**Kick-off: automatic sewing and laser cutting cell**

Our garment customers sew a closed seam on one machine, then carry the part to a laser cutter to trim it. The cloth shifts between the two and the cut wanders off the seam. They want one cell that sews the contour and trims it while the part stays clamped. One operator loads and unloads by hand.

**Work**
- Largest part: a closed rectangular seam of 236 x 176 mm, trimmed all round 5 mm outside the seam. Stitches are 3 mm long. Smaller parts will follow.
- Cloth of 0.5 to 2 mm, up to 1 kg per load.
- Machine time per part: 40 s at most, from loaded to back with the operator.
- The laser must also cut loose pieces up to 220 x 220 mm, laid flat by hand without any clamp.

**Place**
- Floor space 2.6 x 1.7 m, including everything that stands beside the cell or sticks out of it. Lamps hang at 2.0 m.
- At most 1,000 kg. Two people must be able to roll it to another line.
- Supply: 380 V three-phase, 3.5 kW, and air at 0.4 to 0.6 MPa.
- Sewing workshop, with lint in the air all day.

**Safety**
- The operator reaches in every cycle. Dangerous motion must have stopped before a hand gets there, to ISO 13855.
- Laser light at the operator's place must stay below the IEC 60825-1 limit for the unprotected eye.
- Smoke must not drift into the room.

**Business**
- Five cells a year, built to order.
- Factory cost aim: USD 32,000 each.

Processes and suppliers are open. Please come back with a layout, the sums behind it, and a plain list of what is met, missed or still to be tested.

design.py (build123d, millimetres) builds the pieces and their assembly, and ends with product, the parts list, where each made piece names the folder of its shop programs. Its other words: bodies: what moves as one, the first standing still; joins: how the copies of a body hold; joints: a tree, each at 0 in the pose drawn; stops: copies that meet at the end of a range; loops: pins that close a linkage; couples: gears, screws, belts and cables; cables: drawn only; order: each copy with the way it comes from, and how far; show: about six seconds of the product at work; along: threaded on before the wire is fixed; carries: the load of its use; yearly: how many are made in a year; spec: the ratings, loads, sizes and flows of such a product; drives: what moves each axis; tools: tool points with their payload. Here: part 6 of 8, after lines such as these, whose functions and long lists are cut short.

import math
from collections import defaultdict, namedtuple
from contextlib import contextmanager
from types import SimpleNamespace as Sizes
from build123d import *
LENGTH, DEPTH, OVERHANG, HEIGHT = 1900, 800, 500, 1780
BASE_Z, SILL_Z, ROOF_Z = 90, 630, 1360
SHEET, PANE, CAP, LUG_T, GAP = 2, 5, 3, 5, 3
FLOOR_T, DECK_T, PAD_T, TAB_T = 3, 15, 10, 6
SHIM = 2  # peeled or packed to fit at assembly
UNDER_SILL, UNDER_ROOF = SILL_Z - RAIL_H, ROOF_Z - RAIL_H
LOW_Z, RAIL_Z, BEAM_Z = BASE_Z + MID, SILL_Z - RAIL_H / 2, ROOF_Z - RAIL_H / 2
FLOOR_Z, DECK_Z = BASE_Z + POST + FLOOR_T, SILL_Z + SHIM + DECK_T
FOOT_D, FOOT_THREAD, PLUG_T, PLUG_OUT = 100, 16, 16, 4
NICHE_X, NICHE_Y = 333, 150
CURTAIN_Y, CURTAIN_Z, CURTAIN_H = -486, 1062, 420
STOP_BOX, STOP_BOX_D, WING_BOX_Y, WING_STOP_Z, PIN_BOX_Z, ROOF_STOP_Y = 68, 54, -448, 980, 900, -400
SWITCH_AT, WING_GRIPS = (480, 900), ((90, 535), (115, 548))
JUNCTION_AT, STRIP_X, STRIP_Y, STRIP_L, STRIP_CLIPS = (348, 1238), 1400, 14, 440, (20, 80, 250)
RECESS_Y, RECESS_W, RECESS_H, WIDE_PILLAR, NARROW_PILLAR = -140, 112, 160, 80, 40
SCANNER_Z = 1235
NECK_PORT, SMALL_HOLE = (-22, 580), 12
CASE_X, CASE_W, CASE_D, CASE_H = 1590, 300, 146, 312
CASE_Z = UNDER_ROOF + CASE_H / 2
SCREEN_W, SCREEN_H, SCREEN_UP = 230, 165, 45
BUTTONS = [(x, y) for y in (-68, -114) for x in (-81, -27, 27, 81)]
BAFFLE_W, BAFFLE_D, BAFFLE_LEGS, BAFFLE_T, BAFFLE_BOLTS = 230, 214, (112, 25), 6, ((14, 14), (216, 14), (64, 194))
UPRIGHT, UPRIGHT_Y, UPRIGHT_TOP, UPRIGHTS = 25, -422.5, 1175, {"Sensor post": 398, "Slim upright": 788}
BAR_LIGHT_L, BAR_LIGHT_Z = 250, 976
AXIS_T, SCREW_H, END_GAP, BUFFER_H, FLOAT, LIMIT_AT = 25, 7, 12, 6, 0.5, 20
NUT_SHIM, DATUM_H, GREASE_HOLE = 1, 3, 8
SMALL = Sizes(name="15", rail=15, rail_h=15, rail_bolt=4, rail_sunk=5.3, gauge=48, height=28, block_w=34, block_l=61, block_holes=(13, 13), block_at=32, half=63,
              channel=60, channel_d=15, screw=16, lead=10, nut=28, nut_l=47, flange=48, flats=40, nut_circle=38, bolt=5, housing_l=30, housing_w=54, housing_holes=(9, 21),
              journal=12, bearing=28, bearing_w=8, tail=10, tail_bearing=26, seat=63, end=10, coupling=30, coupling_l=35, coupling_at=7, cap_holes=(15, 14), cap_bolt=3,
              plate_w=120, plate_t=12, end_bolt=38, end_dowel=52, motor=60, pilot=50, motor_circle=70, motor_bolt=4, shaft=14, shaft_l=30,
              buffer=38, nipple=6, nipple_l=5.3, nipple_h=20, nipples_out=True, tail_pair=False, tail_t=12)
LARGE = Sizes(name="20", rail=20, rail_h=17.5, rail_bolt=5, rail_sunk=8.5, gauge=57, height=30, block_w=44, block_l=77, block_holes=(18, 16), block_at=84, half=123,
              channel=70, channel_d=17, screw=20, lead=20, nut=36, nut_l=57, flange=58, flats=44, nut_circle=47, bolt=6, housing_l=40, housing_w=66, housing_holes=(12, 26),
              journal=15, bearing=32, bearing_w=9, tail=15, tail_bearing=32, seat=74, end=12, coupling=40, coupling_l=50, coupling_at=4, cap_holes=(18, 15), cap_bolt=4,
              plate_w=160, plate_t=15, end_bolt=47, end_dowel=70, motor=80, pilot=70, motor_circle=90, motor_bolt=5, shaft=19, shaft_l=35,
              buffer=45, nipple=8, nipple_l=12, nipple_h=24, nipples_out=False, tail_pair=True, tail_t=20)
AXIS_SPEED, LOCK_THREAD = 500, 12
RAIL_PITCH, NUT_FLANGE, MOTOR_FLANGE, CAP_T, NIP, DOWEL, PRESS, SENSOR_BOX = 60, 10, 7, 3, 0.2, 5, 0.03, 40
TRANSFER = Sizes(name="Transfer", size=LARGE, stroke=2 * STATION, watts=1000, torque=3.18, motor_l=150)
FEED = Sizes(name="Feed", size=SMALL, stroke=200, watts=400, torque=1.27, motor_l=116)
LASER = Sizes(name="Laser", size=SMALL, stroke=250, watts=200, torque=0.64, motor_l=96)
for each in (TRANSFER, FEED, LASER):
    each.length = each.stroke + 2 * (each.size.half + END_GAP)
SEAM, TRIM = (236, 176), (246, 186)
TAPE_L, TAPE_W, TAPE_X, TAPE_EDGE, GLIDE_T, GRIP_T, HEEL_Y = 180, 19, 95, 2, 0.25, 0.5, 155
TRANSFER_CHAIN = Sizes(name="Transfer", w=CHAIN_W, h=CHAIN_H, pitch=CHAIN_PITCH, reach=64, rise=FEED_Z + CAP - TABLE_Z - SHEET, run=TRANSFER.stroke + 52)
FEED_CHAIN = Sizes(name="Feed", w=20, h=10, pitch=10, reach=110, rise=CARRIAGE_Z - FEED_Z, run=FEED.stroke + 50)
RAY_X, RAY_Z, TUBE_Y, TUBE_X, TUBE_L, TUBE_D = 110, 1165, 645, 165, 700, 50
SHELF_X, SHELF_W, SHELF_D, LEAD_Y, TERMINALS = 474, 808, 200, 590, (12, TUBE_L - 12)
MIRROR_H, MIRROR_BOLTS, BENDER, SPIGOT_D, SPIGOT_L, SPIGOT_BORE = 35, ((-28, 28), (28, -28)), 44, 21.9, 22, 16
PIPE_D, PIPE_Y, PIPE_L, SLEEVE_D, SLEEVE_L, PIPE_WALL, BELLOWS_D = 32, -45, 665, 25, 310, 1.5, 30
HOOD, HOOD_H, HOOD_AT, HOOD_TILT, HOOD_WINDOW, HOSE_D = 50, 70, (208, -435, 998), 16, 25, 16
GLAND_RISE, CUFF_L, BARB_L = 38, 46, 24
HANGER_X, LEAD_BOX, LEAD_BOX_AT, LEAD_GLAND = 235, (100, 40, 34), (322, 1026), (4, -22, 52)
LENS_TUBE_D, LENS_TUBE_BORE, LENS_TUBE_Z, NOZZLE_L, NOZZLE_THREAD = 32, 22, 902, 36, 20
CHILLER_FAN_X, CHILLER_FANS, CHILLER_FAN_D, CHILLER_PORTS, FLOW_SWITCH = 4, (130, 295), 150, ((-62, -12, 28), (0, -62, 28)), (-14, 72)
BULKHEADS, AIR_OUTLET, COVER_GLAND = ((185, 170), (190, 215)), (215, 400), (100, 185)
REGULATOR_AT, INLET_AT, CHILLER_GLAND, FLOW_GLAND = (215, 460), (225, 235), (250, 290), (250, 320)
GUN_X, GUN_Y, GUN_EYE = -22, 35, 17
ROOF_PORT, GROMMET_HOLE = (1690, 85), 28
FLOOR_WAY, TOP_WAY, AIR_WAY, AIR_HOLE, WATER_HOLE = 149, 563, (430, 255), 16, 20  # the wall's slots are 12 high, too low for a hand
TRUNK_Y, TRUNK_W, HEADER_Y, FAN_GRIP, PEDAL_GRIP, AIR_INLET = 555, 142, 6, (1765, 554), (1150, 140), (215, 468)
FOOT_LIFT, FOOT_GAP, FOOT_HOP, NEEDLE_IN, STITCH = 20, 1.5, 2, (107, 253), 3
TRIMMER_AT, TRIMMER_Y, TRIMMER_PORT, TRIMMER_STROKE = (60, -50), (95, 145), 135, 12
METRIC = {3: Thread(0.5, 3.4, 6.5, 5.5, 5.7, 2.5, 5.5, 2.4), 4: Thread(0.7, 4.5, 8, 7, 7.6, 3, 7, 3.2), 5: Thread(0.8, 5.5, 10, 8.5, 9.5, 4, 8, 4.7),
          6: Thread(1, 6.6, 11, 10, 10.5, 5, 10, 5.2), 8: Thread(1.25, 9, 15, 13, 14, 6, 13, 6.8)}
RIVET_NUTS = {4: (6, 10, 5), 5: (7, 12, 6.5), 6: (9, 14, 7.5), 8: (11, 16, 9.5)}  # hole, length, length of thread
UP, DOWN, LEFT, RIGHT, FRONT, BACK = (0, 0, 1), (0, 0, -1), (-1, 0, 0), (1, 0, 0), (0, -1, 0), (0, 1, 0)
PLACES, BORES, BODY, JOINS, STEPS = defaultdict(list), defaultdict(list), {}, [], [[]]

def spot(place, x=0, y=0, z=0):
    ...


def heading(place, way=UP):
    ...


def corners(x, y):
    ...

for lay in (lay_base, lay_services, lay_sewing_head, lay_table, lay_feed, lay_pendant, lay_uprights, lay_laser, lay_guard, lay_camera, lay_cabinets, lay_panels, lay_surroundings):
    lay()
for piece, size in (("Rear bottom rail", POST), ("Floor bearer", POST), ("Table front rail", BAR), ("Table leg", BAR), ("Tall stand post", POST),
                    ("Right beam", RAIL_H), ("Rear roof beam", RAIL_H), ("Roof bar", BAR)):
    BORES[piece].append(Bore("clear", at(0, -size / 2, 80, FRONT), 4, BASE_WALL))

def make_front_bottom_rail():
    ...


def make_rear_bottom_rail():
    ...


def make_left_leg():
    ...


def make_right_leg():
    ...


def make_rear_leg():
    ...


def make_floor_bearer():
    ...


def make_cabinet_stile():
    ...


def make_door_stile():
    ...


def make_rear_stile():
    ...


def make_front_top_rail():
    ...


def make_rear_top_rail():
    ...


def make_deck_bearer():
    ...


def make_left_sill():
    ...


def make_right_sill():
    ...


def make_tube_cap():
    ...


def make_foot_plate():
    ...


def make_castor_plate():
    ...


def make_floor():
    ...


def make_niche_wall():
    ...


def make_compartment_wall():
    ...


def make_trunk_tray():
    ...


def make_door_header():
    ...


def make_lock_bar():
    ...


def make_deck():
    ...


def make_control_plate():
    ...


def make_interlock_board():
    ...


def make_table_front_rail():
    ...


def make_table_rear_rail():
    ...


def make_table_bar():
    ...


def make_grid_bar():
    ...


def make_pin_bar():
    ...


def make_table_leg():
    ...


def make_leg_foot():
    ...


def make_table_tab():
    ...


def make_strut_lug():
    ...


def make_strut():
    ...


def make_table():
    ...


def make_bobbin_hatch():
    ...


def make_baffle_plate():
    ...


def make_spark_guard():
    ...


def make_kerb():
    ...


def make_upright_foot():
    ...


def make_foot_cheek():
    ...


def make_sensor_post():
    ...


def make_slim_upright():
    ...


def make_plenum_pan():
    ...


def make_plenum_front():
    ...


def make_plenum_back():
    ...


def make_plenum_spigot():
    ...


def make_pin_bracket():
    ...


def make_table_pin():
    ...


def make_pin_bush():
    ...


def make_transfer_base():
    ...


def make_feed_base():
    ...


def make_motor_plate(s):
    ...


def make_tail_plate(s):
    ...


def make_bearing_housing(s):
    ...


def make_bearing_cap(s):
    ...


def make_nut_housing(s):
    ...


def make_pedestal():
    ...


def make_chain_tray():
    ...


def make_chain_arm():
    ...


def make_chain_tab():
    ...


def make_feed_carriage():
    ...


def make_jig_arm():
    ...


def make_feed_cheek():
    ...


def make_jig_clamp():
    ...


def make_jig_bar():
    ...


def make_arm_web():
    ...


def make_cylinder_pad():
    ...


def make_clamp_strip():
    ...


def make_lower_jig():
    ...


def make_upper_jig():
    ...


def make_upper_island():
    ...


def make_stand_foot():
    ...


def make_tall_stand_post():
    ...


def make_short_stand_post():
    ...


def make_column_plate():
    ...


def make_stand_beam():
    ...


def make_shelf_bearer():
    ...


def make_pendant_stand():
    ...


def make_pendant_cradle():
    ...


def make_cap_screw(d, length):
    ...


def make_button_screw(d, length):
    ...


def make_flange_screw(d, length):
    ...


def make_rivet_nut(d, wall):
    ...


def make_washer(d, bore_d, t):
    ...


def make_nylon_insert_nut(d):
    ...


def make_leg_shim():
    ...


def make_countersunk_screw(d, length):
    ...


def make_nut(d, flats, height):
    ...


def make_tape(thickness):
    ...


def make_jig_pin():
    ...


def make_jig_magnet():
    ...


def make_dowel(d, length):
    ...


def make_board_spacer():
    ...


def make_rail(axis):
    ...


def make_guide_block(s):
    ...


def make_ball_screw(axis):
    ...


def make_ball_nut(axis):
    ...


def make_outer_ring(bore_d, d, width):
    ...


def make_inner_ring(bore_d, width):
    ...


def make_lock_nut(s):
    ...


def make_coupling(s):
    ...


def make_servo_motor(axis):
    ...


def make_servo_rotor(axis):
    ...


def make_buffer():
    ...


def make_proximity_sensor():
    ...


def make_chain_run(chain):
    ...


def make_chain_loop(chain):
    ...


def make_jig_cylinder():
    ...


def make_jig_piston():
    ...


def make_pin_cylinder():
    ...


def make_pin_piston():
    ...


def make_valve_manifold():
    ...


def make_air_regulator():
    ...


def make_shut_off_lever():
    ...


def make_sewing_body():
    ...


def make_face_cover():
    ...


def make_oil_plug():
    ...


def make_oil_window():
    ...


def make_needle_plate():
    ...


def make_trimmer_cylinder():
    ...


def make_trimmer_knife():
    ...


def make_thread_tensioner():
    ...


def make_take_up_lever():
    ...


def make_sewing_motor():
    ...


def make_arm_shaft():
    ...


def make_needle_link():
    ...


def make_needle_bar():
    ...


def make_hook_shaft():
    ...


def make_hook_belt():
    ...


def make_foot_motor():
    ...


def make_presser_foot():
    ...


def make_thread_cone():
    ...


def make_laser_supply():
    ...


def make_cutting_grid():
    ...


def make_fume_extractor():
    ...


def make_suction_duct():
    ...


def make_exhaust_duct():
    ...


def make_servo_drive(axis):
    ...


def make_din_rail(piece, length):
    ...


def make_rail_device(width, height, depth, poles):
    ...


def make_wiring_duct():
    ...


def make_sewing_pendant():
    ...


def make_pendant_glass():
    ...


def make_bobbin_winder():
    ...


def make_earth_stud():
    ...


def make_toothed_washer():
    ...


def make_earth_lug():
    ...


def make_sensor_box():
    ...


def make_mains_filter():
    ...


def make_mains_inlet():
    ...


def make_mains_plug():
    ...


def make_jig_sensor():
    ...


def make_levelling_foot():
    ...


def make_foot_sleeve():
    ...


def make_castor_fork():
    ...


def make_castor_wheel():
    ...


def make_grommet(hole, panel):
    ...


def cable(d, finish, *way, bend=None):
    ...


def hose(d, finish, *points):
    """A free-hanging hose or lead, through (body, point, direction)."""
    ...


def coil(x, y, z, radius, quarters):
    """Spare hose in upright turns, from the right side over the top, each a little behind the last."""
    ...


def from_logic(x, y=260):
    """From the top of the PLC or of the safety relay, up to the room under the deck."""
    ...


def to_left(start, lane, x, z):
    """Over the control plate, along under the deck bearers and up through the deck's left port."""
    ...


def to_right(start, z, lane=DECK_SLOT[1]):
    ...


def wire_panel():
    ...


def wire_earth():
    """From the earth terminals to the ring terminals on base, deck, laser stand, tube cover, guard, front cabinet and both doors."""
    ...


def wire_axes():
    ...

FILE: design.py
def wire_guard():
    def up_left(start, k):
        """Up beside the rear pane, and forward under the left beam."""
        y, x, z = 584 + 5 * k, 57 + 5 * (k % 2), 1290 - 5 * (k // 2)
        return [*to_left(start, y, 222, 680 + 5 * k), (x, y, 680 + 5 * k), (x, y, z)]

    for k, place in enumerate(PLACES["Door switch"]):
        way, (x, y, z) = up_left(from_logic(1672 + 6 * k), k), spot(place, 14, 0, 10)
        cable(4, SIGNAL, *way, (way[-1][0], y, way[-1][2]), (x, y, z))
    way = up_left(from_logic(1690), 3)
    cable(4, SIGNAL, *way, (62, -380, way[-1][2]), (64, -430, 1260), (64, CURTAIN_Y + 13, 1260))
    for k, (x, y) in enumerate(((98, -60), (235, -265)), 4):
        way = up_left(from_logic(1512 + 8 * k), k)
        cable(4, SIGNAL, *way, (way[-1][0], y, way[-1][2]), (way[-1][0], y, ROOF_Z - 8), (x, y, ROOF_Z - 8))
    way = up_left(from_logic(1560), 6)
    (x, z), y, top = LEAD_BOX_AT, UPRIGHT_Y, LEAD_BOX_AT[1] + LEAD_BOX[1] / 2
    over = UPRIGHT_TOP + 3  # along the tie rail to the lead box, and on to bar light and jig sensor
    cable(4, SIGNAL, *way, (57, y - 7, way[-1][2]), (57, y - 7, over), (x + 28, y - 7, over), (x + 28, y - 7, top))
    lamp, sensor = spot(PLACES["Bar light"][0], 0, BAR_LIGHT_L / 2, 5), spot(PLACES["Jig sensor"][0], 0, 17, 5)
    cable(3, POWER, (x + 42, lamp[1], top), (x + 42, lamp[1], over + 2), (*lamp[:2], over + 2), lamp)
    cable(3, SIGNAL, (x + 35, y + 5, top), (x + 35, y + 5, over), (*sensor[:2], over), sensor)
    cable(4, SIGNAL, spot(PLACES["Jig camera"][0], z=HOOD_H / 2), spot(PLACES["Hood spigot"][0], z=30))  # the camera's lead, into its conduit
    cable(4, SIGNAL, *to_right(from_logic(1696), 670), (1870, 400, 670), (1870, 400, 830), (1870, 90, 830), (1836, 60, 830), (1836, -400, 830), (1836, -435, 865),
          (1836, CURTAIN_Y + 13, 865))

    def to_case(x, k):
        """Up the right rear corner, through the roof and into the back of the screen case."""
        across, along = corners(3, 3)[k]
        lane, y = ROOF_PORT[0] + across, ROOF_PORT[1] + along
        return [*to_right(from_logic(x), 720, 410 + 5 * k), (1835, 700 + 6 * k, 720), (1835, 700 + 6 * k, BEAM_Z + along), (lane, 300, BEAM_Z + along), (lane, y, BEAM_Z + along),
                (lane, y, 1412 + along), (lane, -30, 1412 + along)]

    cable(5, SIGNAL, *to_case(1568, 0), (CASE_X + 40, -70, CASE_Z + SCREEN_UP), (CASE_X + 40, -114, CASE_Z + SCREEN_UP))
    cable(4, SIGNAL, *to_case(1576, 1), (CASE_X + 25, -90, 1560), (CASE_X + 25, -90, UNDER_ROOF + CASE_H))
    *row, reset = [(CASE_X + x, CASE_Z + z) for x, z in BUTTONS[3::-1] + BUTTONS[4:]]
    cable(4, SIGNAL, *to_case(1702, 3), (reset[0], -80, reset[1]), (reset[0], -114, reset[1]))  # the safety relay's reset
    cable(5, SIGNAL, *to_case(1584, 2), (row[0][0], -80, row[0][1]), (row[0][0], -114, row[0][1]))
    for (x0, z0), (x1, z1) in zip(row, row[1:] + row[:1]):
        cable(3, SIGNAL, (x0, -114, z0), (x0, -100, z0), (x1, -100, z1), (x1, -114, z1))
    cable(4, POWER, (60, -545, 570), (60, -545, 500), (520, -120, 280), (600, 78, 230), (1000, 78, FLOOR_WAY), (1200, 78, FLOOR_WAY), (1670, 100, 380), (1670, 170, 410),
          (1670, 214.1, 410), bend=60)  # corner stop
    for (y, z), x, height in zip(WING_GRIPS, (1720, 1648), (WING_STOP_Z, PIN_BOX_Z)):  # wing stop to the safety relay, pin button to the PLC
        lane = LENGTH + 22 + (y - WING_GRIPS[0][0]) / 5
        cable(5, SIGNAL, from_logic(x, 235)[0], (x, 235, z), (x, y, z), (lane, y, z), (lane, y, height), (lane, WING_BOX_Y + STOP_BOX_D, height))
    cable(4, SIGNAL, *to_right(from_logic(1666), 720, 430), (1835, 724, 720), (1835, 724, 1290), (1835, 60, 1290), (1050, 60, 1290), (1050, -250, 1290), (1050, -310, BEAM_Z),
          (1050, ROOF_STOP_Y + STOP_BOX_D, BEAM_Z))  # stop over the needle
    cable(4, SIGNAL, *to_right(from_logic(1714), 720, 405), (1842, 736, 720), (1842, 736, 1295), (1842, 66, 1295), (1060, 66, 1295), (1060, 66, SCANNER_Z - 18),
          (1060, RECESS_Y + 40, SCANNER_Z - 18))  # area scanner
    y, z = JUNCTION_AT
    cable(4, SIGNAL, *to_right(from_logic(1592), 720, 432), (1835, 730, 720), (1890, 730, 800), (1890, 730, z), (1890, y + 18, z))  # strip light
    cable(4, SIGNAL, (1890, y - 18, z), (1890, 120, z), (1820, 70, UNDER_ROOF - 15), (1820, STRIP_Y + 11, UNDER_ROOF - 15))
    cable(5, POWER, (1220, 70, 25), (1220, 140, 25), (1150, 140, 25), (1150, 140, 370), (1610, 140, 370), (1610, 190, 414), (1610, 234.4, 414))


def lay_hoses():
    spigot = PLACES["Hood spigot"][0]
    band = PLACES["Hose band"][0]
    y, down = spot(band)[1], heading(band, DOWN)
    hose(HOSE_D, WATER, ("frame", spot(spigot, z=30), heading(spigot)), ("frame", spot(spigot, z=CUFF_L + 14), heading(spigot)), ("frame", [290, y + 3, 1176], [0.75, -0.1, 0.65]),
         ("frame", [385, y, 1210], RIGHT), ("frame", [458, y, 1145], DOWN), ("frame", spot(band, z=8), down), ("frame", spot(band, z=-58), down))  # the camera's conduit
    bender, head = PLACES["Bellows cuff"][::-1]
    hose(BELLOWS_D, "black rubber", ("laser y", spot(bender, z=SPIGOT_L), RIGHT), ("laser x", spot(head, z=SPIGOT_L), RIGHT))
    for k, (port, (y, z)) in enumerate(zip(CHILLER_PORTS, BULKHEADS)):
        start, nipple = spot(PLACES["Chiller pump"][0] * Pos(*port), y=-BARB_L), TUBE_X + (65, TUBE_L - 65)[k]
        hose(HOSE_D, WATER, ("frame", start, DOWN), ("frame", [*start[:2], start[2] - CUFF_L + BARB_L], DOWN),
             ("frame", [start[0] - 15 * k, 275, 145 - 20 * k], [0, -0.4, -1]), ("frame", [-140 + 10 * k, 160 + 12 * k, 28 + 16 * k], [0.75, -0.65, 0]),
             ("frame", [-66 - 12 * k, 110 + 10 * k, z - 60 - 15 * k], [0.1, 0.15, 1]), ("frame", [-16, y, z], [0.8, 0.6, 0]))
        cable(10, WATER, (24, y, z), (80 - 15 * k, y, z), (80 - 15 * k, 640 + 20 * k, z), (262, 640 + 20 * k, z), (262, 640 + 20 * k, 700),
              *[(330, 593, 770), (nipple - 20, 593, 830)] * k, (nipple, 593, 940), (nipple, 593, RAY_Z - 45))
    cathode, anode = ([(TUBE_X + x, LEAD_Y, 900), (TUBE_X + x, LEAD_Y, RAY_Z), (TUBE_X + x, TUBE_Y - 24, RAY_Z)] for x in TERMINALS)
    cable(5, "red plastic", (538, 500, 700), (575, 500, 700), (700, 570, 800), *anode)  # silicone, for 40 kV
    cable(3, POWER, (342, 510, 720), (310, 510, 720), *cathode)
    x, z = REGULATOR_AT
    cable(8, AIR, (x + 5, NICHE_Y, z), (x + 5, 195, z), (365, 195, z), (365, 75, 262), (1020, 75, 255), (1020, *AIR_WAY), (1420, *AIR_WAY), (1420, 430, 720),
          (1420, 578, 720), (1390, 578, DECK_Z + 16), (1352, 578, DECK_Z + 16))
    cable(8, AIR, (AIR_INLET[0], DEPTH - 24, AIR_INLET[1]), (AIR_INLET[0], NICHE_Y, AIR_INLET[1]))  # from the works' air, at the rear union
    cable(8, AIR, (x - 5, NICHE_Y, z), (x - 5, AIR_OUTLET[0], z), (90, *AIR_OUTLET), (24, *AIR_OUTLET))
    hose(10, WATER, ("frame", [-16, *AIR_OUTLET], LEFT), ("frame", [-62, 222, 445], UP), *coil(-84, 232, 540, 42, 9), *coil(-196, 290, 548, 48, 7)[1:],
         ("frame", [-85, 305, 455], [0.5, -0.2, -0.8]), ("frame", [-62, 280, 360], DOWN), ("frame", [-112, 255, 295], LEFT), ("frame", [-148, 245, 335], UP),
         ("frame", [-112, 215, 378], [0.6, -0.8, 0]), ("frame", [-92, 160, 310], DOWN), ("frame", [-72, 85, 255], [0.4, -0.9, 0]), ("frame", [GUN_X, GUN_Y, 355], UP))
    plug = PLACES["Mains plug"][0]
    hose(12, POWER, ("frame", spot(plug, z=130), heading(plug)), ("frame", [170, -50, 175], LEFT), ("frame", [110, 10, 190], [0, 0.9, 0.4]), ("frame", [105, 85, 290], UP),
         ("frame", [70, 95, 325], LEFT), ("frame", [38, COVER_GLAND[0], 270], DOWN), ("frame", [8, *COVER_GLAND], LEFT), ("frame", [-6, *COVER_GLAND], LEFT),
         ("frame", [-36, 110, 145], DOWN), ("frame", [-22, 140, 85], [0.3, 0.4, -1]), ("frame", [90, 330, 6], BACK), ("frame", [90, 1000, 6], BACK))


POWER, EARTH, SIGNAL, AIR, WATER = "black rubber", "#8cb82a plastic", "light grey plastic", "#3f8fe0 plastic", "#8fb4e8 plastic"
CABLES = []
for lay in (wire_panel, wire_earth, wire_axes, wire_guard, lay_hoses):
    lay()


# Bill of materials

def thread(male, d, pitch, z0, z1):
    return {"male": male, "d": d, "pitch": pitch, "from": [0, 0, z0], "to": [0, 0, z1]}


def rivet_thread(d):
    _, length, threaded = RIVET_NUTS[d]
    return [thread(False, d, METRIC[d].pitch, threaded - length, -length)]


def journal_thread(s):
    return [thread(True, s.journal, 1, -s.seat - 2, LOCK_THREAD - s.seat)]


def tail_thread(axis):
    face = -axis.length - FLOAT - 2 * axis.size.bearing_w
    return [thread(True, axis.size.tail, 1, face + 2, face - LOCK_THREAD)]


def bought(name, finish=None, grams=None, **more):
    return {key: value for key, value in {"bought": name, "finish": finish, "grams": grams, **more}.items() if value}


BLACK_ANODISED = "#222327 anodised aluminium"
MADE = {
    ("mild steel S235", "white paint"): ["Front bottom rail", "Rear bottom rail", "Left leg", "Right leg", "Rear leg", "Floor bearer", "Cabinet stile", "Door stile",
        "Rear stile", "Front top rail", "Rear top rail", "Deck bearer", "Left sill", "Right sill", "Tube cap", "Foot plate", "Castor plate", "Floor", "Middle beam",
        "Rear beam", "Front beam", "Left beam", "Right beam", "Rear roof beam", "Front roof beam", "Roof bar", "Guard post", "Corner post", "Hinge post",
        "Wing post", "Side post", "Rear post", "Guard tab", "Pendant stand", "Pendant cradle", "Curtain shield", "Partition", "Wide pillar", "Narrow pillar", "Gun hook",
        "Lock bar", "Beam pipe", "Long pipe leg", "Short pipe leg"],
    ("mild steel S235", "#26282c paint"): ["Table front rail", "Table rear rail", "Table bar", "Grid bar", "Pin bar", "Table leg", "Leg foot", "Table tab", "Strut lug",
        "Strut", "Pane shoe"],
    ("mild steel S235", "#565a63 paint"): ["Deck", "Short stand post", "Column plate"],
    ("mild steel S235", "#aeb2bb paint"): ["Stand foot", "Tall stand post", "Stand beam", "Shelf bearer", "Stand pad", "Chain pad", "Tube shelf"],
    ("mild steel S235", "zinc steel"): ["Control plate", "Chain arm", "Chain tab", "Pin bracket", "Bearing cap 15", "Bearing cap 20"],
    ("steel DC01", "white paint"): ["Niche wall", "Compartment wall", "Trunk tray", "Door header", "Left cover", "Right cover", "Rear cover", "Exhaust cover",
        "Side panel", "Wing panel", "Cabinet door", "Cabinet trough", "Cabinet back", "Cabinet rim", "Cabinet top", "Cabinet lid", "Cabinet neck", "Hook cabinet",
        "Hook cabinet back", "Screen case", "Case floor", "Case top", "Case rim", "Screen panel", "Plenum pan", "Plenum front",
        "Plenum back", "Plenum spigot", "Spark guard", "Pillar sole", "Lintel"],
    ("steel DC01", "#565a63 paint"): ["Wing skirt", "Chain tray"],
    ("steel DC01", "#b4c0d6 paint"): ["Tube cover", "Tube cover front", "Tube cover end"],
    ("mild steel S235", "#2c62b8 paint"): ["Fan bracket"],
    ("steel DC01", "zinc steel"): ["Drip tray", "Drip tray end"],
    ("stainless steel 304", "stainless steel"): ["Table", "Bobbin hatch", "Clamp strip"],
    ("stainless steel 430", "stainless steel"): ["Lower jig"],  # ferritic, for the island's magnets
    ("aluminium 6061-T6", BLACK_ANODISED): ["Transfer base", "Feed base", "Jig clamp", "Focus barrel", "Nozzle", "Mirror post", "Lens tube",
        "Upper jig", "Upper island", "Cylinder pad", "Nozzle shroud", "Baffle plate"],
    ("aluminium 6061-T6", "aluminium"): ["Pedestal", "Feed carriage", "Laser base", "Head plate", "Motor plate 15", "Motor plate 20", "Tail plate 15", "Tail plate 20",
        "Bearing housing 15", "Bearing housing 20", "Nut housing 15", "Nut housing 20", "Kerb", "Upright foot", "Foot cheek", "Sensor post", "Hood bracket"],
    ("aluminium 6061-T6", "white paint"): ["Slim upright", "Tie rail"],
    ("aluminium 6061-T6", "#585c64 anodised aluminium"): ["Jig arm", "Jig bar", "Arm web", "Feed cheek", "Gantry plate"],
    ("aluminium 6061-T6", "#7c8088 anodised aluminium"): ["Hood shell", "Hood lid", "Hood spigot"],
    ("aluminium 6061-T6", "#2c62b8 anodised aluminium"): ["Beam sleeve"],
    ("PA12", "#dde1ea plastic"): ["Gantry housing"],
    ("PA12", "#2c62b8 plastic"): ["Housing cap"],
    ("acrylic", "clear"): ["Front pane", "Guard door", "Rear pane", "Back pane"],
    ("acrylic", "white plastic"): ["Laser roof", "Needle roof", "Left rear roof", "Right rear roof"],
    ("steel C45", "steel"): ["Table pin"],
    ("phosphor bronze", "bronze"): ["Pin bush"],
    ("FR4", "green plastic"): ["Interlock board"],
}
SEWING_HEAD = "long-arm lockstitch sewing machine head with direct servo motor 220 V 750 W, rotary hook, take-up lever, motor-driven hopping foot and pneumatic thread trimmer"
CHILLER = "water chiller CW-5200, 220 V 600 W, with pump, tank and flow switch"
TRANSFER_SCREW = "ball screw 20 x 20, 1360 long, with flanged nut and machined ends"
THRUST_PAIR = "angular contact ball bearing 7002 DB, matched sealed pair 15 x 32 x 18"
JIG_CYLINDER = "compact guided pneumatic cylinder 32 x 35, side mounting 40 x 22, with flow controls, pilot check valves and two reed switches"
AIR_UNIT = "air filter regulator G1/4 with shut-off lever, 24 V soft-start dump valve and gauge, 1 MPa"
RING_FAN = "operator's ring fan 250 with soft foam blades that need no guard, motor 220 V 8 W"
PENDANT = "sewing machine operation panel 24 V 6 W"
BEAM_BENDER = "enclosed 90 degree beam bender with three adjusters and 25 mm molybdenum mirror"
MAIN_SWITCH = "enclosed main switch 4-pole 400 V 25 A with padlockable handle"
CORNER_STOP = "die-cast control station with wall flange and latching 40 mm mushroom stop button 24 V, two channels"
STOP_STATION = "control station with wall flange and emergency stop button 24 V, two channels"
PIN_STATION = "control station with wall flange and push button 24 V"
DOOR_LOCK = "keyed quarter-turn lock M22x1"
SCREW_STANDARDS = {"Cap": "ISO4762", "Button": "ISO7380", "Countersunk": "ISO10642"}
PIECES = {
    **{piece: {"folder": piece.lower().replace(" ", "_"), "material": material, "finish": finish} for (material, finish), pieces in MADE.items() for piece in pieces},
    **{piece: bought(f"{standard} {piece.split()[-1]}") for kind, standard in SCREW_STANDARDS.items() for piece in PLACES if piece.startswith(f"{kind} screw M")},
    "Transfer rail": bought("linear guide rail HGR20 x 1360", "steel", 3010),
    "Transfer screw": bought(TRANSFER_SCREW, "steel", 3160, threads=journal_thread(TRANSFER.size) + tail_thread(TRANSFER)),
    "Transfer nut": bought(TRANSFER_SCREW, "steel", 380),
    "Transfer motor": bought("AC servo motor 1000 W 220 V 3000 rpm with 17-bit encoder", "black paint", 2500),
    "Transfer rotor": bought("AC servo motor 1000 W 220 V 3000 rpm with 17-bit encoder", "steel", 900),
    "Transfer servo drive": bought("servo amplifier 1000 W 220 V with safe torque off", "light grey plastic", 1500),
    "Feed rail": bought("linear guide rail HGR15 x 340", "steel", 490),
    "Feed screw": bought("ball screw 16 x 10, 330 long, with flanged nut and machined ends", "steel", 460, threads=journal_thread(FEED.size)),
    "Feed nut": bought("ball screw 16 x 10, 330 long, with flanged nut and machined ends", "steel", 200),
    "Feed motor": bought("AC servo motor 400 W 220 V 3000 rpm with 17-bit encoder", "black paint", 1050),
    "Feed rotor": bought("AC servo motor 400 W 220 V 3000 rpm with 17-bit encoder", "steel", 350),
    "Feed servo drive": bought("servo amplifier 400 W 220 V with safe torque off", "light grey plastic", 900),
    "Laser rail": bought("linear guide rail HGR15 x 390", "steel", 570),
    "Laser screw": bought("ball screw 16 x 10, 380 long, with flanged nut and machined ends", "steel", 530, threads=journal_thread(LASER.size)),
    "Laser nut": bought("ball screw 16 x 10, 380 long, with flanged nut and machined ends", "steel", 200),
    "Laser motor": bought("AC servo motor 200 W 220 V 3000 rpm with 17-bit encoder", "black paint", 710),
    "Laser rotor": bought("AC servo motor 200 W 220 V 3000 rpm with 17-bit encoder", "steel", 240),
    "Laser servo drive": bought("servo amplifier 200 W 220 V with safe torque off", "light grey plastic", 900),
    "Guide block 15": bought("linear guide block HGH15CA", "steel", 180),
    "Thrust pair outer 15": bought("angular contact ball bearing 7001 DF, matched sealed pair 12 x 28 x 16", "steel", 30),
    "Thrust pair inner 15": bought("angular contact ball bearing 7001 DF, matched sealed pair 12 x 28 x 16", "steel", 14),
    "Tail bearing outer 15": bought("sealed deep groove ball bearing 6000-2RS", "steel", 13),
    "Tail bearing inner 15": bought("sealed deep groove ball bearing 6000-2RS", "steel", 6),
    "Lock nut 15": bought("precision lock nut M12x1", "blackened steel", 15, threads=[thread(False, SMALL.journal, 1, 0, 10)]),
    "Coupling 15": bought("disc coupling with clamp hubs, 30 x 35, bores 10 and 14", "aluminium", 55),
    "Guide block 20": bought("linear guide block HGH20CA", "steel", 300),
    "Thrust pair outer 20": bought(THRUST_PAIR, "steel", 40),
    "Thrust pair inner 20": bought(THRUST_PAIR, "steel", 20),
    "Lock nut 20": bought("precision lock nut M15x1", "blackened steel", 15, threads=[thread(False, LARGE.journal, 1, 0, 10)]),
    "Coupling 20": bought("disc coupling with clamp hubs, 40 x 50, bores 12 and 19", "aluminium", 140),
    "Buffer": bought("urethane buffer 10 x 6 with M4 stud", "black plastic", 2, threads=[thread(True, 4, 0.7, 0, -8)]),
    "Proximity sensor": bought("inductive proximity sensor 24 V 10 mA, flat", "black plastic", 15),
    "Transfer chain run": bought("plastic cable chain 15 x 26 for 1100 of travel", "black plastic", 330),
    "Transfer chain loop": bought("plastic cable chain 15 x 26 for 1100 of travel", "black plastic", 70),
    "Laser chain run": bought("plastic cable chain 15 x 26 for 250 of travel", "black plastic", 90),
    "Laser chain loop": bought("plastic cable chain 15 x 26 for 250 of travel", "black plastic", 70),
    "Feed chain run": bought("plastic cable chain 7 x 16 for 200 of travel", "black plastic", 20),
    "Feed chain loop": bought("plastic cable chain 7 x 16 for 200 of travel", "black plastic", 20),
    "Jig cylinder": bought(JIG_CYLINDER, BLACK_ANODISED, 900),
    "Jig piston": bought(JIG_CYLINDER, "blackened steel", 680),
    "Pin cylinder": bought("guided pneumatic cylinder 16 x 10 with flow controls and two reed switches", "aluminium", 90),
    "Pin piston": bought("guided pneumatic cylinder 16 x 10 with flow controls and two reed switches", "steel", 40),
    "Valve manifold": bought("manifold of four solenoid valves 24 V 1 W: one 5/3 with closed centre, one detented 5/2, two plain 5/2", "aluminium", 800),
    "Air regulator": bought(AIR_UNIT, "light grey plastic", 600),
    "Shut-off lever": bought(AIR_UNIT, "black plastic", 45),
    "Sewing body": bought(SEWING_HEAD, "white paint", 98000),
    "Face cover": bought(SEWING_HEAD, "white paint", 300),
    "Oil plug": bought(SEWING_HEAD, "black plastic", 0.2),
    "Trimmer cylinder": bought(SEWING_HEAD, "aluminium", 55),
    "Trimmer knife": bought(SEWING_HEAD, "steel", 45),
    "Thread oiler": bought("thread oiler with wick and 300 ml silicone tank", "#4a8fd6 plastic", 380),
    "Oil window": bought(SEWING_HEAD, "black plastic", 2),
    "Needle plate": bought(SEWING_HEAD, "steel", 75),
    "Thread tensioner": bought(SEWING_HEAD, "chrome", 200),
    "Sewing motor": bought(SEWING_HEAD, "black paint", 2600),
    "Foot motor": bought(SEWING_HEAD, "black paint", 300),
    "Take-up lever": bought(SEWING_HEAD, "steel", 22),
    "Hook belt": bought(SEWING_HEAD, "black rubber", 40),
    "Arm shaft": bought(SEWING_HEAD, "steel", 2200),
    "Needle link": bought(SEWING_HEAD, "steel", 35),
    "Needle bar": bought(SEWING_HEAD, "steel", 70),
    "Hook shaft": bought(SEWING_HEAD, "steel", 750),
    "Presser foot": bought(SEWING_HEAD, "steel", 75),
    "Thread cone": bought("cone of polyester sewing thread", "white plastic", 200),

    "Laser tube": bought("sealed CO2 laser tube 40 W, 700 x 50, water cooled", "clear", 1100, material="glass"),
    "Tube saddle": bought("padded clamp for a 50 mm laser tube, lower half", "black plastic", 110),
    "Tube strap": bought("padded clamp for a 50 mm laser tube, upper half", "black plastic", 20),
    "Mirror mount": bought(BEAM_BENDER, "black paint", 320),
    "Mirror": bought(BEAM_BENDER, "chrome", 15),
    "Head mirror": bought("45 degree beam bender with 20 mm molybdenum mirror", "black paint", 150),
    "Lens": bought("ZnSe lens 18 x 2, focus 50.8", "#e8b030 plastic", 3, material="glass"),
    "Laser supply": bought("CO2 laser power supply 220 V 350 W", "aluminium", 1800),
    "Water hose clip": bought("spring hose clip 10", "zinc steel", 2),
    "Hose cuff": bought("cuff with clip for a 16 mm hose or conduit", "#9aa6ba plastic", 9),
    "Hose band": bought("band for a 16 mm conduit", "black plastic", 1),
    "Threaded insert": bought("knurled brass press-in insert M4 x 10 for plastics", "brass", 1),
    "Baffle spacer": bought("spacer 12 x 5.3 x 6", BLACK_ANODISED, 1.5),
    "Hanger spacer": bought("spacer 10 x 5.3 x 25", "aluminium", 4),
    "Bellows cuff": bought("cuff with clip for a 30 mm beam bellows", "black plastic", 10),
    "Terminal boot": bought("silicone boot for a laser tube's terminal", "red rubber", 3, material="rubber"),
    "Shelf grommet": bought("grommet 5 for a 12 hole in 6 mm panels", "black rubber", 1, material="rubber"),
    "Hose grommet": bought("grommet 13 for a 20 hole in 6 mm panels", "black rubber", 3, material="rubber"),
    "Wall grommet": bought("grommet 9 for a 16 hole", "black rubber", 2, material="rubber"),
    "Cutting grid": bought("framed aluminium honeycomb laser bed 320 x 280, cells 6.4, matt black", BLACK_ANODISED, 450),
    "Fume extractor": bought("fume extractor with spark trap, carbon filter drum and blower 220 V 370 W", "#7f92b0 paint", 30000),
    "Suction duct": bought("flexible duct 50 with a band clamp at each end", "grey plastic", 350),
    "Exhaust duct": bought("flexible duct 100 with a band clamp", "grey plastic", 300),
    "Long DIN rail": bought("top-hat rail 35 x 7.5 x 580", "zinc steel", 190),
    "Short DIN rail": bought("top-hat rail 35 x 7.5 x 260", "zinc steel", 85),
    "Main switch": bought(MAIN_SWITCH, "light grey plastic", 450),
    "Switch handle": bought(MAIN_SWITCH, "red plastic", 40),
    "Lock barrel": bought(DOOR_LOCK, "chrome", 40, threads=[thread(True, 22, 1, 0, -18)]),
    "Lock plug": bought(DOOR_LOCK, "chrome", 30),
    "Lock cam": bought("cam 45 for a quarter-turn lock, square 8", "zinc steel", 22),
    "Circuit breaker": bought("circuit breaker 3-pole 400 V C10, with rail clip", "light grey plastic", 350),
    "Contactor": bought("contactor 3-pole 400 V 18 A, coil 24 V, with rail clip", "light grey plastic", 480),
    "Power supply": bought("flat power supply 220 V to 24 V 6.25 A, with rail clip", "dark grey plastic", 320),
    "Fuse block": bought("three fuse terminals 24 V, 4 A, 2 A and 1 A, with rail clip", "black plastic", 50),
    "Terminal row": bought("row of 20 terminal blocks with earth terminals, with rail clip", "grey plastic", 300),
    "PLC": bought("PLC 24 V, 32 inputs, 32 outputs, four pulse axes, with rail clip", "dark grey plastic", 900),
    "Safety relay": bought("configurable safety relay 24 V, 20 inputs, 8 instant or delayed outputs, with rail clip", "yellow plastic", 400),
    "Toothed washer": bought("toothed lock washer DIN 6798 A 6.4", "zinc steel"),
    "Earth lug": bought("crimp ring terminal M6 for 6 mm2", "copper", 3),
    "Wiring duct": bought("slotted wiring duct 40 x 60", "grey plastic", 350),
    "Mains filter": bought("mains filter 3-phase and neutral 400 V 16 A", "aluminium", 700),
    "Mains inlet": bought("IEC 60309 inlet 400 V 16 A 3P+N+E", "grey plastic", 220),
    "Mains plug": bought("IEC 60309 connector 400 V 16 A 3P+N+E", "black plastic", 240),
    "Curtain emitter": bought("safety light curtain emitter 24 V 3 W, 420 high, resolution 14", "black plastic", 450),
    "Curtain receiver": bought("safety light curtain receiver 24 V 3 W, 420 high, resolution 14", "black plastic", 450),
    "Jig camera": bought("miniature vision sensor 24 V 3 W on a swivel foot", "black paint", 35),
    "Lead box": bought("die-cast sensor junction box 100 x 40 x 34 with elbow for a 16 mm conduit", "#a4a8b0 paint", 160),
    "Bar light": bought("LED bar light 24 V 3 W, 250 long", BLACK_ANODISED, 80),
    "Area scanner": bought("safety laser scanner 24 V 4 W, 270 degrees, resolution 30", "light grey plastic", 600),
    "Jig sensor": bought("photoelectric sensor 24 V 30 mA", "black plastic", 20),
    "Button box": bought(CORNER_STOP, "white paint", 260),
    "Button base": bought(CORNER_STOP, "dark grey paint", 140),
    "Corner stop": bought(CORNER_STOP, "#2c6fd0 plastic", 40),
    "Push button": bought("push button 22 mm 24 V", "#2c6fd0 plastic", 30, threads=[thread(True, 22, 1, 0, -14)]),
    "Stop box": bought(STOP_STATION, "yellow plastic", 160),
    "Stop button": bought(STOP_STATION, "red plastic", 40),
    "Pin box": bought(PIN_STATION, "light grey plastic", 160),
    "Pin button": bought(PIN_STATION, "#2c6fd0 plastic", 20),
    "Panel nut": bought("panel nut M22x1", "black plastic", 3, threads=[thread(False, 22, 1, 0, 6)]),
    "Touchscreen": bought("touchscreen 9 inch 24 V 10 W", "#16305e plastic", 900),
    "Screen glass": bought("touchscreen 9 inch 24 V 10 W", "#1e8fe8 plastic", 100),
    "Tower base": bought("square signal tower 50 mm 24 V 4 W", "white plastic", 150),
    "Tower lamp": bought("square signal tower 50 mm 24 V 4 W", "#2c6fd0 plastic", 200),
    "Work light": bought("LED panel light 24 V 10 W", "white plastic", 300),
    "Spot light": bought("LED puck light 24 V 4 W", "white plastic", 120),
    "Strip light": bought("LED tube light 22 x 440, 24 V 6 W", "white plastic", 200),
    "Lamp clip": bought("spring clip for a 22 mm tube light", "black plastic", 12),
    "Junction box": bought("junction box 24 V with M4 inserts", "black plastic", 25),
    "Pedal": bought("foot switch 24 V", "black paint", 900),
    "Filter fan": bought("snap-in filter fan 220 V 19 W, cut-out 125", "#8fb0e0 plastic", 500),
    "Fan ring": bought(RING_FAN, "#dfe2e8 paint", 1000),
    "Fan motor": bought(RING_FAN, "#8e9096 paint", 600),
    "Fan lever": bought(RING_FAN, "black plastic", 18),
    "Fan foot": bought(RING_FAN, "#1f4a8c plastic", 20),
    "Fan impeller": bought(RING_FAN, "#2c7fe0 plastic", 25),
    "Foot sleeve": bought("levelling foot M16, base 100, with thread sleeve", "#2c6fd0 plastic", 25),
    "Levelling foot": bought("levelling foot M16, base 100, with thread sleeve", "stainless steel", 650, threads=[thread(True, FOOT_THREAD, 2, 40, 120)]),
    "Foot nut": bought("ISO4032 M16", "#2c6fd0 paint"),
    "Castor fork": bought("low swivel castor 60, 300 kg", "black paint", 650),
    "Castor wheel": bought("low swivel castor 60, 300 kg", "black plastic", 150),
    "Black hinge leaf": bought("black nylon hinge 48 x 56 with 90 degree stop", "black plastic", 22),
    "Black hinge flap": bought("black nylon hinge 48 x 56 with 90 degree stop", "black plastic", 18),
    "Blue hinge leaf": bought("blue nylon hinge 48 x 56 with 90 degree stop", "#2c6fd0 plastic", 22),
    "Blue hinge flap": bought("blue nylon hinge 48 x 56 with 90 degree stop", "#2c6fd0 plastic", 18),
    "Magnet catch": bought("magnet catch 15 N", "black plastic", 15),
    "Door switch": bought("magnet catch 15 N with two-channel reed switch 24 V", "black plastic", 20),
    "Strike clip": bought("steel strike clip for 5 mm panes", "black paint", 20, material="spring steel"),
    "Flush pull": bought("snap-in undercut flush pull 48 x 114", "black plastic", 25),
    "Lid pull": bought("snap-in undercut flush pull 46 x 46", "#2c6fd0 plastic", 10),
    "Cord grip": bought("snap-in strain relief bush for 5 mm cord, 2 mm panel", "black plastic", 1),
    "Floor cord grip": bought("snap-in strain relief bush for 5 mm cord, 3 mm panel", "black plastic", 1),
    "Door handle": bought("bridge handle 130 with M4 inserts", "#2c6fd0 plastic", 50),
    "Grommet": bought("grommet 21 for a 28 hole", "black rubber", 4, material="rubber"),
    "Roof grommet": bought("grommet 21 for a 28 hole in 5 mm panels", "black rubber", 5, material="rubber"),
    "Blow gun": bought("air blow gun with hanging eye", "#6f9fe0 plastic", 180),
    "Chiller": bought(CHILLER, "white paint", 25000),
    "Chiller handle": bought(CHILLER, "black plastic", 120),
    "Chiller fan guard": bought(CHILLER, "black paint", 250),
    "Chiller pump": bought(CHILLER, "#3c3e46 paint", 1300),
    "Chiller band": bought(CHILLER, "#c8cbd3 paint", 120),
    "Chiller mesh": bought(CHILLER, "#7d8594 plastic", 20),
    "Chiller display": bought(CHILLER, "#2c7fe0 plastic", 50),
    "Chiller socket": bought(CHILLER, "black plastic", 30),
    "Chiller foot": bought(CHILLER, "#2c6fd0 plastic", 50),
    "Dowel": bought("ISO2338 5x16"),
    "Short dowel": bought("ISO2338 5x12"),
    "Jig pin": bought("weld pin ISO 13918 UT 4x8, stainless", "stainless steel", 1, material="stainless steel 304"),
    "Jig magnet": bought("neodymium disc magnet N35, 15 x 2, nickel plated", "chrome", 2.7),
    "Nut M6": bought("ISO4032 M6"),
    "Washer M5": bought("ISO7089 M5"),
    "Nylon insert nut M5": bought("ISO7040 M5"),
    "Shim washer": bought("laminated peel shim 18 x 6.6 x 2", "stainless steel", 4),
    "Leg shim": bought("pack of slotted machine shims 50 x 50, 2 in all", "stainless steel", 32),
    "Earth stud": bought("weld stud ISO 13918 PT M6x10", "copper", material="mild steel S235", threads=[thread(True, 6, 1, 10, 0.8)]),
    "Grip strip": bought("self-adhesive abrasive grip tape 19 x 0.5", "black plastic", 2),
    "Glide strip": bought("self-adhesive UHMW glide tape 19 x 0.25", "white plastic", 1),
    "Set screw M5x8": bought("ISO4026 M5x8"),
    "Nut shim": bought("laminated peel shim 12 x 6.6 x 1", "stainless steel"),
    "Hole plug": bought("blanking plug for a 6 hole", "black rubber", 1, material="rubber"),
    "Hood plug": bought("blanking plug for a 12 hole", "black rubber", 1, material="rubber"),
    "Board spacer": bought("hexagon spacer M3 x 10, male and female", "brass", 2, threads=[thread(True, 3, 0.5, 0, -6)]),
    "Focus screw": bought("knurled thumb screw M4x8", "steel", 4, threads=[thread(True, 4, 0.7, 8, 0)]),
    "Sewing pendant": bought(PENDANT, "#3a465e plastic", 380),
    "Pendant glass": bought(PENDANT, "#2a5ca8 plastic", 18),
    "Bobbin winder": bought("electric bobbin winder 24 V 10 W", "#c4c8d2 paint", 480),
    "Sensor box": bought("sensor junction box 24 V, three ports", "black plastic", 25),
    "Bulkhead union": bought("bulkhead hose union M22x1", "aluminium", 30, threads=[thread(True, 22, 1, 0, -12)]),
    "Air fitting": bought("push-in throttle fitting M5 for 4 mm tube", "brass", 4, threads=[thread(True, 5, 0.8, 0, -4)]),
    "Sewing controller": bought("sewing machine control box 220 V 750 W", "light grey plastic", 9000),
    "Rivet nut M6 grip 3": bought("knurled steel rivet nut M6 with small countersunk head, for a wall of 3", "zinc steel", set=True, threads=rivet_thread(6)),
    "Flange screw M6x20": bought("flanged button head screw to ISO 7380-2, M6x20", "blackened steel", threads=[thread(True, 6, METRIC[6].pitch, 0, -20)]),
    "Rivet nut M6 grip 4": bought("knurled steel rivet nut M6 with small countersunk head, for a wall of 4", "zinc steel", set=True, threads=rivet_thread(6)),
    "Rivet nut M4 grip 2": bought("knurled steel rivet nut M4 with small countersunk head, for a wall of 2", "zinc steel", set=True, threads=rivet_thread(4)),
    "Rivet nut M8 grip 4": bought("knurled steel rivet nut M8 with small countersunk head, for a wall of 4", "zinc steel", set=True, threads=rivet_thread(8)),
    "Flange screw M8x35": bought("flanged button head screw to ISO 7380-2, M8x35", "blackened steel", threads=[thread(True, 8, METRIC[8].pitch, 0, -35)]),
    "Flange screw M4x12": bought("flanged button head screw to ISO 7380-2, M4x12", "blackened steel", threads=[thread(True, 4, METRIC[4].pitch, 0, -12)]),
    "Rivet nut M4 grip 3": bought("knurled steel rivet nut M4 with small countersunk head, for a wall of 3", "zinc steel", set=True, threads=rivet_thread(4)),
    "Rivet nut M5 grip 3": bought("knurled steel rivet nut M5 with small countersunk head, for a wall of 3", "zinc steel", set=True, threads=rivet_thread(5)),
    "Rivet nut M5 grip 4": bought("knurled steel rivet nut M5 with small countersunk head, for a wall of 4", "zinc steel", set=True, threads=rivet_thread(5)),
    "Flange screw M5x16": bought("flanged button head screw to ISO 7380-2, M5x16", "blackened steel", threads=[thread(True, 5, METRIC[5].pitch, 0, -16)]),
    "Flange screw M4x8": bought("flanged button head screw to ISO 7380-2, M4x8", "blackened steel", threads=[thread(True, 4, METRIC[4].pitch, 0, -8)]),
}
PIECES["Table pin"]["threads"] = [thread(True, 5, 0.8, -2, -7)]
PIECES["Focus barrel"]["threads"] = [thread(True, NOZZLE_THREAD, 1, 11, 4)]
PIECES["Nozzle"]["threads"] = [thread(False, NOZZLE_THREAD, 1, 14, 3)]
for piece, entry in PIECES.items():
    tapped = {tuple(spot(hole.place)): hole for hole in BORES[piece] if hole.kind in ("tapped", "blind") and "bought" in entry}
    for mouth, hole in tapped.items():
        entry.setdefault("threads", []).append({"male": False, "d": hole.d, "pitch": METRIC[hole.d].pitch, "from": mouth, "to": spot(hole.place, z=-hole.depth)})


def travel_time(distance):
    return math.ceil(10 * math.pi / 2 * abs(distance) / AXIS_SPEED) / 10


def sew_corner(side, done, start):
    """The jig steps only while the needle is out and the foot has hopped."""
    x, y = side * SEAM[0] / 2, side * SEAM[1] / 2
    holes = [(x - side * k * STITCH, y) for k in (2, 1, 0)] + [(x, y - side * STITCH)]
    moves = [{"move": {"transfer": holes[0][0], "feed": y}, "seconds": travel_time(holes[0][0] - start)}]
    for k, (x, y) in enumerate(holes, done):
        moves += [{"move": {"transfer": x, "feed": y, "arm shaft": 360 * k + NEEDLE_IN[0] - 20, "presser foot": FOOT_HOP - FOOT_LIFT}, "seconds": 0.16, "steady": True},
                  {"move": {"arm shaft": 360 * k + NEEDLE_IN[0], "presser foot": -FOOT_LIFT}, "seconds": 0.02, "steady": True},
                  {"move": {"arm shaft": 360 * k + NEEDLE_IN[1]}, "seconds": 0.14, "steady": True},
                  {"move": {"arm shaft": 360 * k + NEEDLE_IN[1] + 20, "presser foot": FOOT_HOP - FOOT_LIFT}, "seconds": 0.02, "steady": True}]
    return moves + [{"move": {"arm shaft": 360 * (done + len(holes)), "presser foot": 0}, "seconds": 0.1},
                    *({"move": {"trimmer": stroke}, "seconds": 0.08} for stroke in (TRIMMER_STROKE, 0))]


if __name__ == "__main__":
    front_bottom_rail = make_front_bottom_rail()
    left_leg = make_left_leg()
    right_leg = make_right_leg()
    floor_bearer = make_floor_bearer()
    rear_bottom_rail = make_rear_bottom_rail()
    rear_leg = make_rear_leg()
    foot_plate = make_foot_plate()
    castor_plate = make_castor_plate()
    cabinet_stile = make_cabinet_stile()
    door_stile = make_door_stile()
    rear_stile = make_rear_stile()
    lock_bar = make_lock_bar()
    floor_part = make_floor()
    niche_wall = make_niche_wall()
    compartment_wall = make_compartment_wall()
    front_top_rail = make_front_top_rail()
    rear_top_rail = make_rear_top_rail()
    deck_bearer = make_deck_bearer()
    trunk_tray = make_trunk_tray()
    door_header = make_door_header()
    left_sill = make_left_sill()
    tube_cap = make_tube_cap()
    right_sill = make_right_sill()
    levelling_foot = make_levelling_foot()
    foot_sleeve = make_foot_sleeve()
    foot_nut = make_nut(FOOT_THREAD, 24, 14.8)
    castor_fork = make_castor_fork()
    castor_wheel = make_castor_wheel()
    cap_screw_m8x12 = make_cap_screw(8, 12)
    wall_grommet = make_grommet(AIR_HOLE, SHEET)
    fume_extractor = make_fume_extractor()
    rivet_nut_m6_grip_3 = make_rivet_nut(6, 3)
    button_screw_m6x20 = make_button_screw(6, 20)
    control_plate = make_control_plate()
    laser_servo_drive = make_servo_drive(LASER)
    button_screw_m4x8 = make_button_screw(4, 8)
    feed_servo_drive = make_servo_drive(FEED)
    transfer_servo_drive = make_servo_drive(TRANSFER)
    long_din_rail = make_din_rail("Long DIN rail", 580)
    short_din_rail = make_din_rail("Short DIN rail", 260)
    wiring_duct = make_wiring_duct()
    circuit_breaker = make_rail_device(54, 82, 68, 3)
    contactor = make_rail_device(45, 78, 90, 4)
    power_supply = make_rail_device(105, 90, 55, 6)
    fuse_block = make_rail_device(20, 60, 60, 3)
    terminal_row = make_rail_device(160, 56, 44, 20)
    plc = make_rail_device(180, 90, 83, 20)
    safety_relay = make_rail_device(68, 98, 112, 8)
    mains_filter = make_mains_filter()
    board_spacer = make_board_spacer()
    interlock_board = make_interlock_board()
    cap_screw_m3x6 = make_cap_screw(3, 6)
    flange_screw_m6x20 = make_flange_screw(6, 20)
    shim_washer = make_washer(18, 6.6, SHIM)
    rivet_nut_m6_grip_4 = make_rivet_nut(6, 4)
    earth_stud = make_earth_stud()
    earth_lug = make_earth_lug()
    toothed_washer = make_toothed_washer()
    nut_m6 = make_nut(6, METRIC[6].flats, METRIC[6].nut)
    floor_cord_grip = make_grommet(SMALL_HOLE, FLOOR_T)
    cord_grip = make_grommet(SMALL_HOLE, SHEET)
    air_regulator = make_air_regulator()
    shut_off_lever = make_shut_off_lever()
    rivet_nut_m4_grip_2 = make_rivet_nut(4, 2)
    button_screw_m4x16 = make_button_screw(4, 16)
    mains_inlet = make_mains_inlet()
    mains_plug = make_mains_plug()
    leg_shim = make_leg_shim()
    deck_part = make_deck()
    rivet_nut_m8_grip_4 = make_rivet_nut(8, 4)
    flange_screw_m8x35 = make_flange_screw(8, 35)
    cap_screw_m6x16 = make_cap_screw(6, 16)
    suction_duct = make_suction_duct()
    exhaust_duct = make_exhaust_duct()
    laser_supply = make_laser_supply()
    cap_screw_m5x12 = make_cap_screw(5, 12)
    valve_manifold = make_valve_manifold()
    sewing_body = make_sewing_body()
    face_cover = make_face_cover()
    oil_window = make_oil_window()
    needle_plate = make_needle_plate()
    thread_tensioner = make_thread_tensioner()
    sewing_motor = make_sewing_motor()
    foot_motor = make_foot_motor()
    hook_belt = make_hook_belt()
    trimmer_cylinder = make_trimmer_cylinder()
    arm_shaft = make_arm_shaft()
    needle_link = make_needle_link()
    needle_bar = make_needle_bar()
    take_up_lever = make_take_up_lever()
    hook_shaft = make_hook_shaft()
    presser_foot = make_presser_foot()
    trimmer_knife = make_trimmer_knife()
    dowel_part = make_dowel(DOWEL, 16)
    oil_plug = make_oil_plug()
    cap_screw_m8x25 = make_cap_screw(8, 25)
    thread_cone = make_thread_cone()
    table_front_rail = make_table_front_rail()
    table_bar = make_table_bar()
    grid_bar = make_grid_bar()
    pin_bar = make_pin_bar()
    table_rear_rail = make_table_rear_rail()
    table_leg = make_table_leg()
    leg_foot = make_leg_foot()
    table_tab = make_table_tab()
    strut_lug = make_strut_lug()
    strut_part = make_strut()
    plenum_pan = make_plenum_pan()
    plenum_front = make_plenum_front()
    plenum_back = make_plenum_back()
    plenum_spigot = make_plenum_spigot()
    pin_bracket = make_pin_bracket()
    flange_screw_m4x12 = make_flange_screw(4, 12)
    pin_cylinder = make_pin_cylinder()
    pin_piston = make_pin_piston()
    cap_screw_m4x35 = make_cap_screw(4, 35)
    table_pin = make_table_pin()
    table_part = make_table()
    pin_bush = make_pin_bush()
    countersunk_screw_m4x10 = make_countersunk_screw(4, 10)
    countersunk_screw_m4x16 = make_countersunk_screw(4, 16)
    bobbin_hatch = make_bobbin_hatch()
    cutting_grid = make_cutting_grid()
    pedestal = make_pedestal()
    chain_tray = make_chain_tray()
    transfer_chain_run = make_chain_run(TRANSFER_CHAIN)
    button_screw_m4x12 = make_button_screw(4, 12)
    button_screw_m4x10 = make_button_screw(4, 10)
    transfer_base = make_transfer_base()
    short_dowel = make_dowel(DOWEL, 12)
    transfer_rail = make_rail(TRANSFER)
    cap_screw_m5x20 = make_cap_screw(5, 20)
    guide_block_20 = make_guide_block(LARGE)
    transfer_screw = make_ball_screw(TRANSFER)
    transfer_nut = make_ball_nut(TRANSFER)
    nut_housing_20 = make_nut_housing(LARGE)
    bearing_housing_20 = make_bearing_housing(LARGE)
    thrust_pair_outer_20 = make_outer_ring(LARGE.journal, LARGE.bearing, 2 * LARGE.bearing_w)
    thrust_pair_inner_20 = make_inner_ring(LARGE.journal, 2 * LARGE.bearing_w)
    bearing_cap_20 = make_bearing_cap(LARGE)
    cap_screw_m4x12 = make_cap_screw(4, 12)
    lock_nut_20 = make_lock_nut(LARGE)
    coupling_20 = make_coupling(LARGE)
    cap_screw_m5x45 = make_cap_screw(5, 45)
    tail_plate_20 = make_tail_plate(LARGE)
    buffer = make_buffer()
    cap_screw_m6x30 = make_cap_screw(6, 30)
    motor_plate_20 = make_motor_plate(LARGE)
    transfer_motor = make_servo_motor(TRANSFER)
    transfer_rotor = make_servo_rotor(TRANSFER)
    cap_screw_m5x16 = make_cap_screw(5, 16)
    proximity_sensor = make_proximity_sensor()
    cap_screw_m3x10 = make_cap_screw(3, 10)
    sensor_box = make_sensor_box()
    cap_screw_m3x16 = make_cap_screw(3, 16)
    nut_shim = make_washer(12, 6.6, NUT_SHIM)
    feed_base = make_feed_base()
    feed_rail = make_rail(FEED)
    cap_screw_m4x20 = make_cap_screw(4, 20)
    guide_block_15 = make_guide_block(SMALL)
    feed_screw = make_ball_screw(FEED)
    feed_nut = make_ball_nut(FEED)
    nut_housing_15 = make_nut_housing(SMALL)
    button_screw_m5x20 = make_button_screw(5, 20)
    bearing_housing_15 = make_bearing_housing(SMALL)
    thrust_pair_outer_15 = make_outer_ring(SMALL.journal, SMALL.bearing, 2 * SMALL.bearing_w)
    thrust_pair_inner_15 = make_inner_ring(SMALL.journal, 2 * SMALL.bearing_w)
    bearing_cap_15 = make_bearing_cap(SMALL)
    lock_nut_15 = make_lock_nut(SMALL)
    coupling_15 = make_coupling(SMALL)
    tail_bearing_outer_15 = make_outer_ring(SMALL.tail, SMALL.tail_bearing, SMALL.bearing_w)
    tail_bearing_inner_15 = make_inner_ring(SMALL.tail, SMALL.bearing_w)
    tail_plate_15 = make_tail_plate(SMALL)
    cap_screw_m5x25 = make_cap_screw(5, 25)
    motor_plate_15 = make_motor_plate(SMALL)
    feed_motor = make_servo_motor(FEED)
    feed_rotor = make_servo_rotor(FEED)
    cap_screw_m4x16 = make_cap_screw(4, 16)
    feed_carriage = make_feed_carriage()
    jig_arm = make_jig_arm()
    jig_bar = make_jig_bar()
    arm_web = make_arm_web()
    lower_jig = make_lower_jig()
    jig_pin = make_jig_pin()
    glide_strip = make_tape(GLIDE_T)
    clamp_strip = make_clamp_strip()
    cylinder_pad = make_cylinder_pad()
    jig_cylinder = make_jig_cylinder()
    jig_piston = make_jig_piston()
    cap_screw_m6x60 = make_cap_screw(6, 60)
    upper_jig = make_upper_jig()
    jig_clamp = make_jig_clamp()
    grip_strip = make_tape(GRIP_T)
    upper_island = make_upper_island()
    jig_magnet = make_jig_magnet()
    feed_cheek = make_feed_cheek()
    chain_arm = make_chain_arm()
    countersunk_screw_m3x8 = make_countersunk_screw(3, 8)
    transfer_chain_loop = make_chain_loop(TRANSFER_CHAIN)
    rivet_nut_m4_grip_3 = make_rivet_nut(4, 3)
    feed_chain_run = make_chain_run(FEED_CHAIN)
    chain_tab = make_chain_tab()
    feed_chain_loop = make_chain_loop(FEED_CHAIN)
    pendant_stand = make_pendant_stand()
    pendant_cradle = make_pendant_cradle()
    sewing_pendant = make_sewing_pendant()
    pendant_glass = make_pendant_glass()
    bobbin_winder = make_bobbin_winder()
    baffle_plate = make_baffle_plate()
    baffle_spacer = make_washer(12, 5.3, BAFFLE_T)
    spark_guard = make_spark_guard()
    washer_m5 = make_washer(10, 5.3, 1)
    nylon_insert_nut_m5 = make_nylon_insert_nut(5)
    kerb = make_kerb()
    button_screw_m5x12 = make_button_screw(5, 12)
    upright_foot = make_upright_foot()
    sensor_post = make_sensor_post()
    foot_cheek = make_foot_cheek()
    slim_upright = make_slim_upright()
    jig_sensor = make_jig_sensor()
    short_stand_post = make_short_stand_post()
    column_plate = make_column_plate()
    stand_foot = make_stand_foot()
    tall_stand_post = make_tall_stand_post()
    stand_beam = make_stand_beam()
    shelf_bearer = make_shelf_bearer()
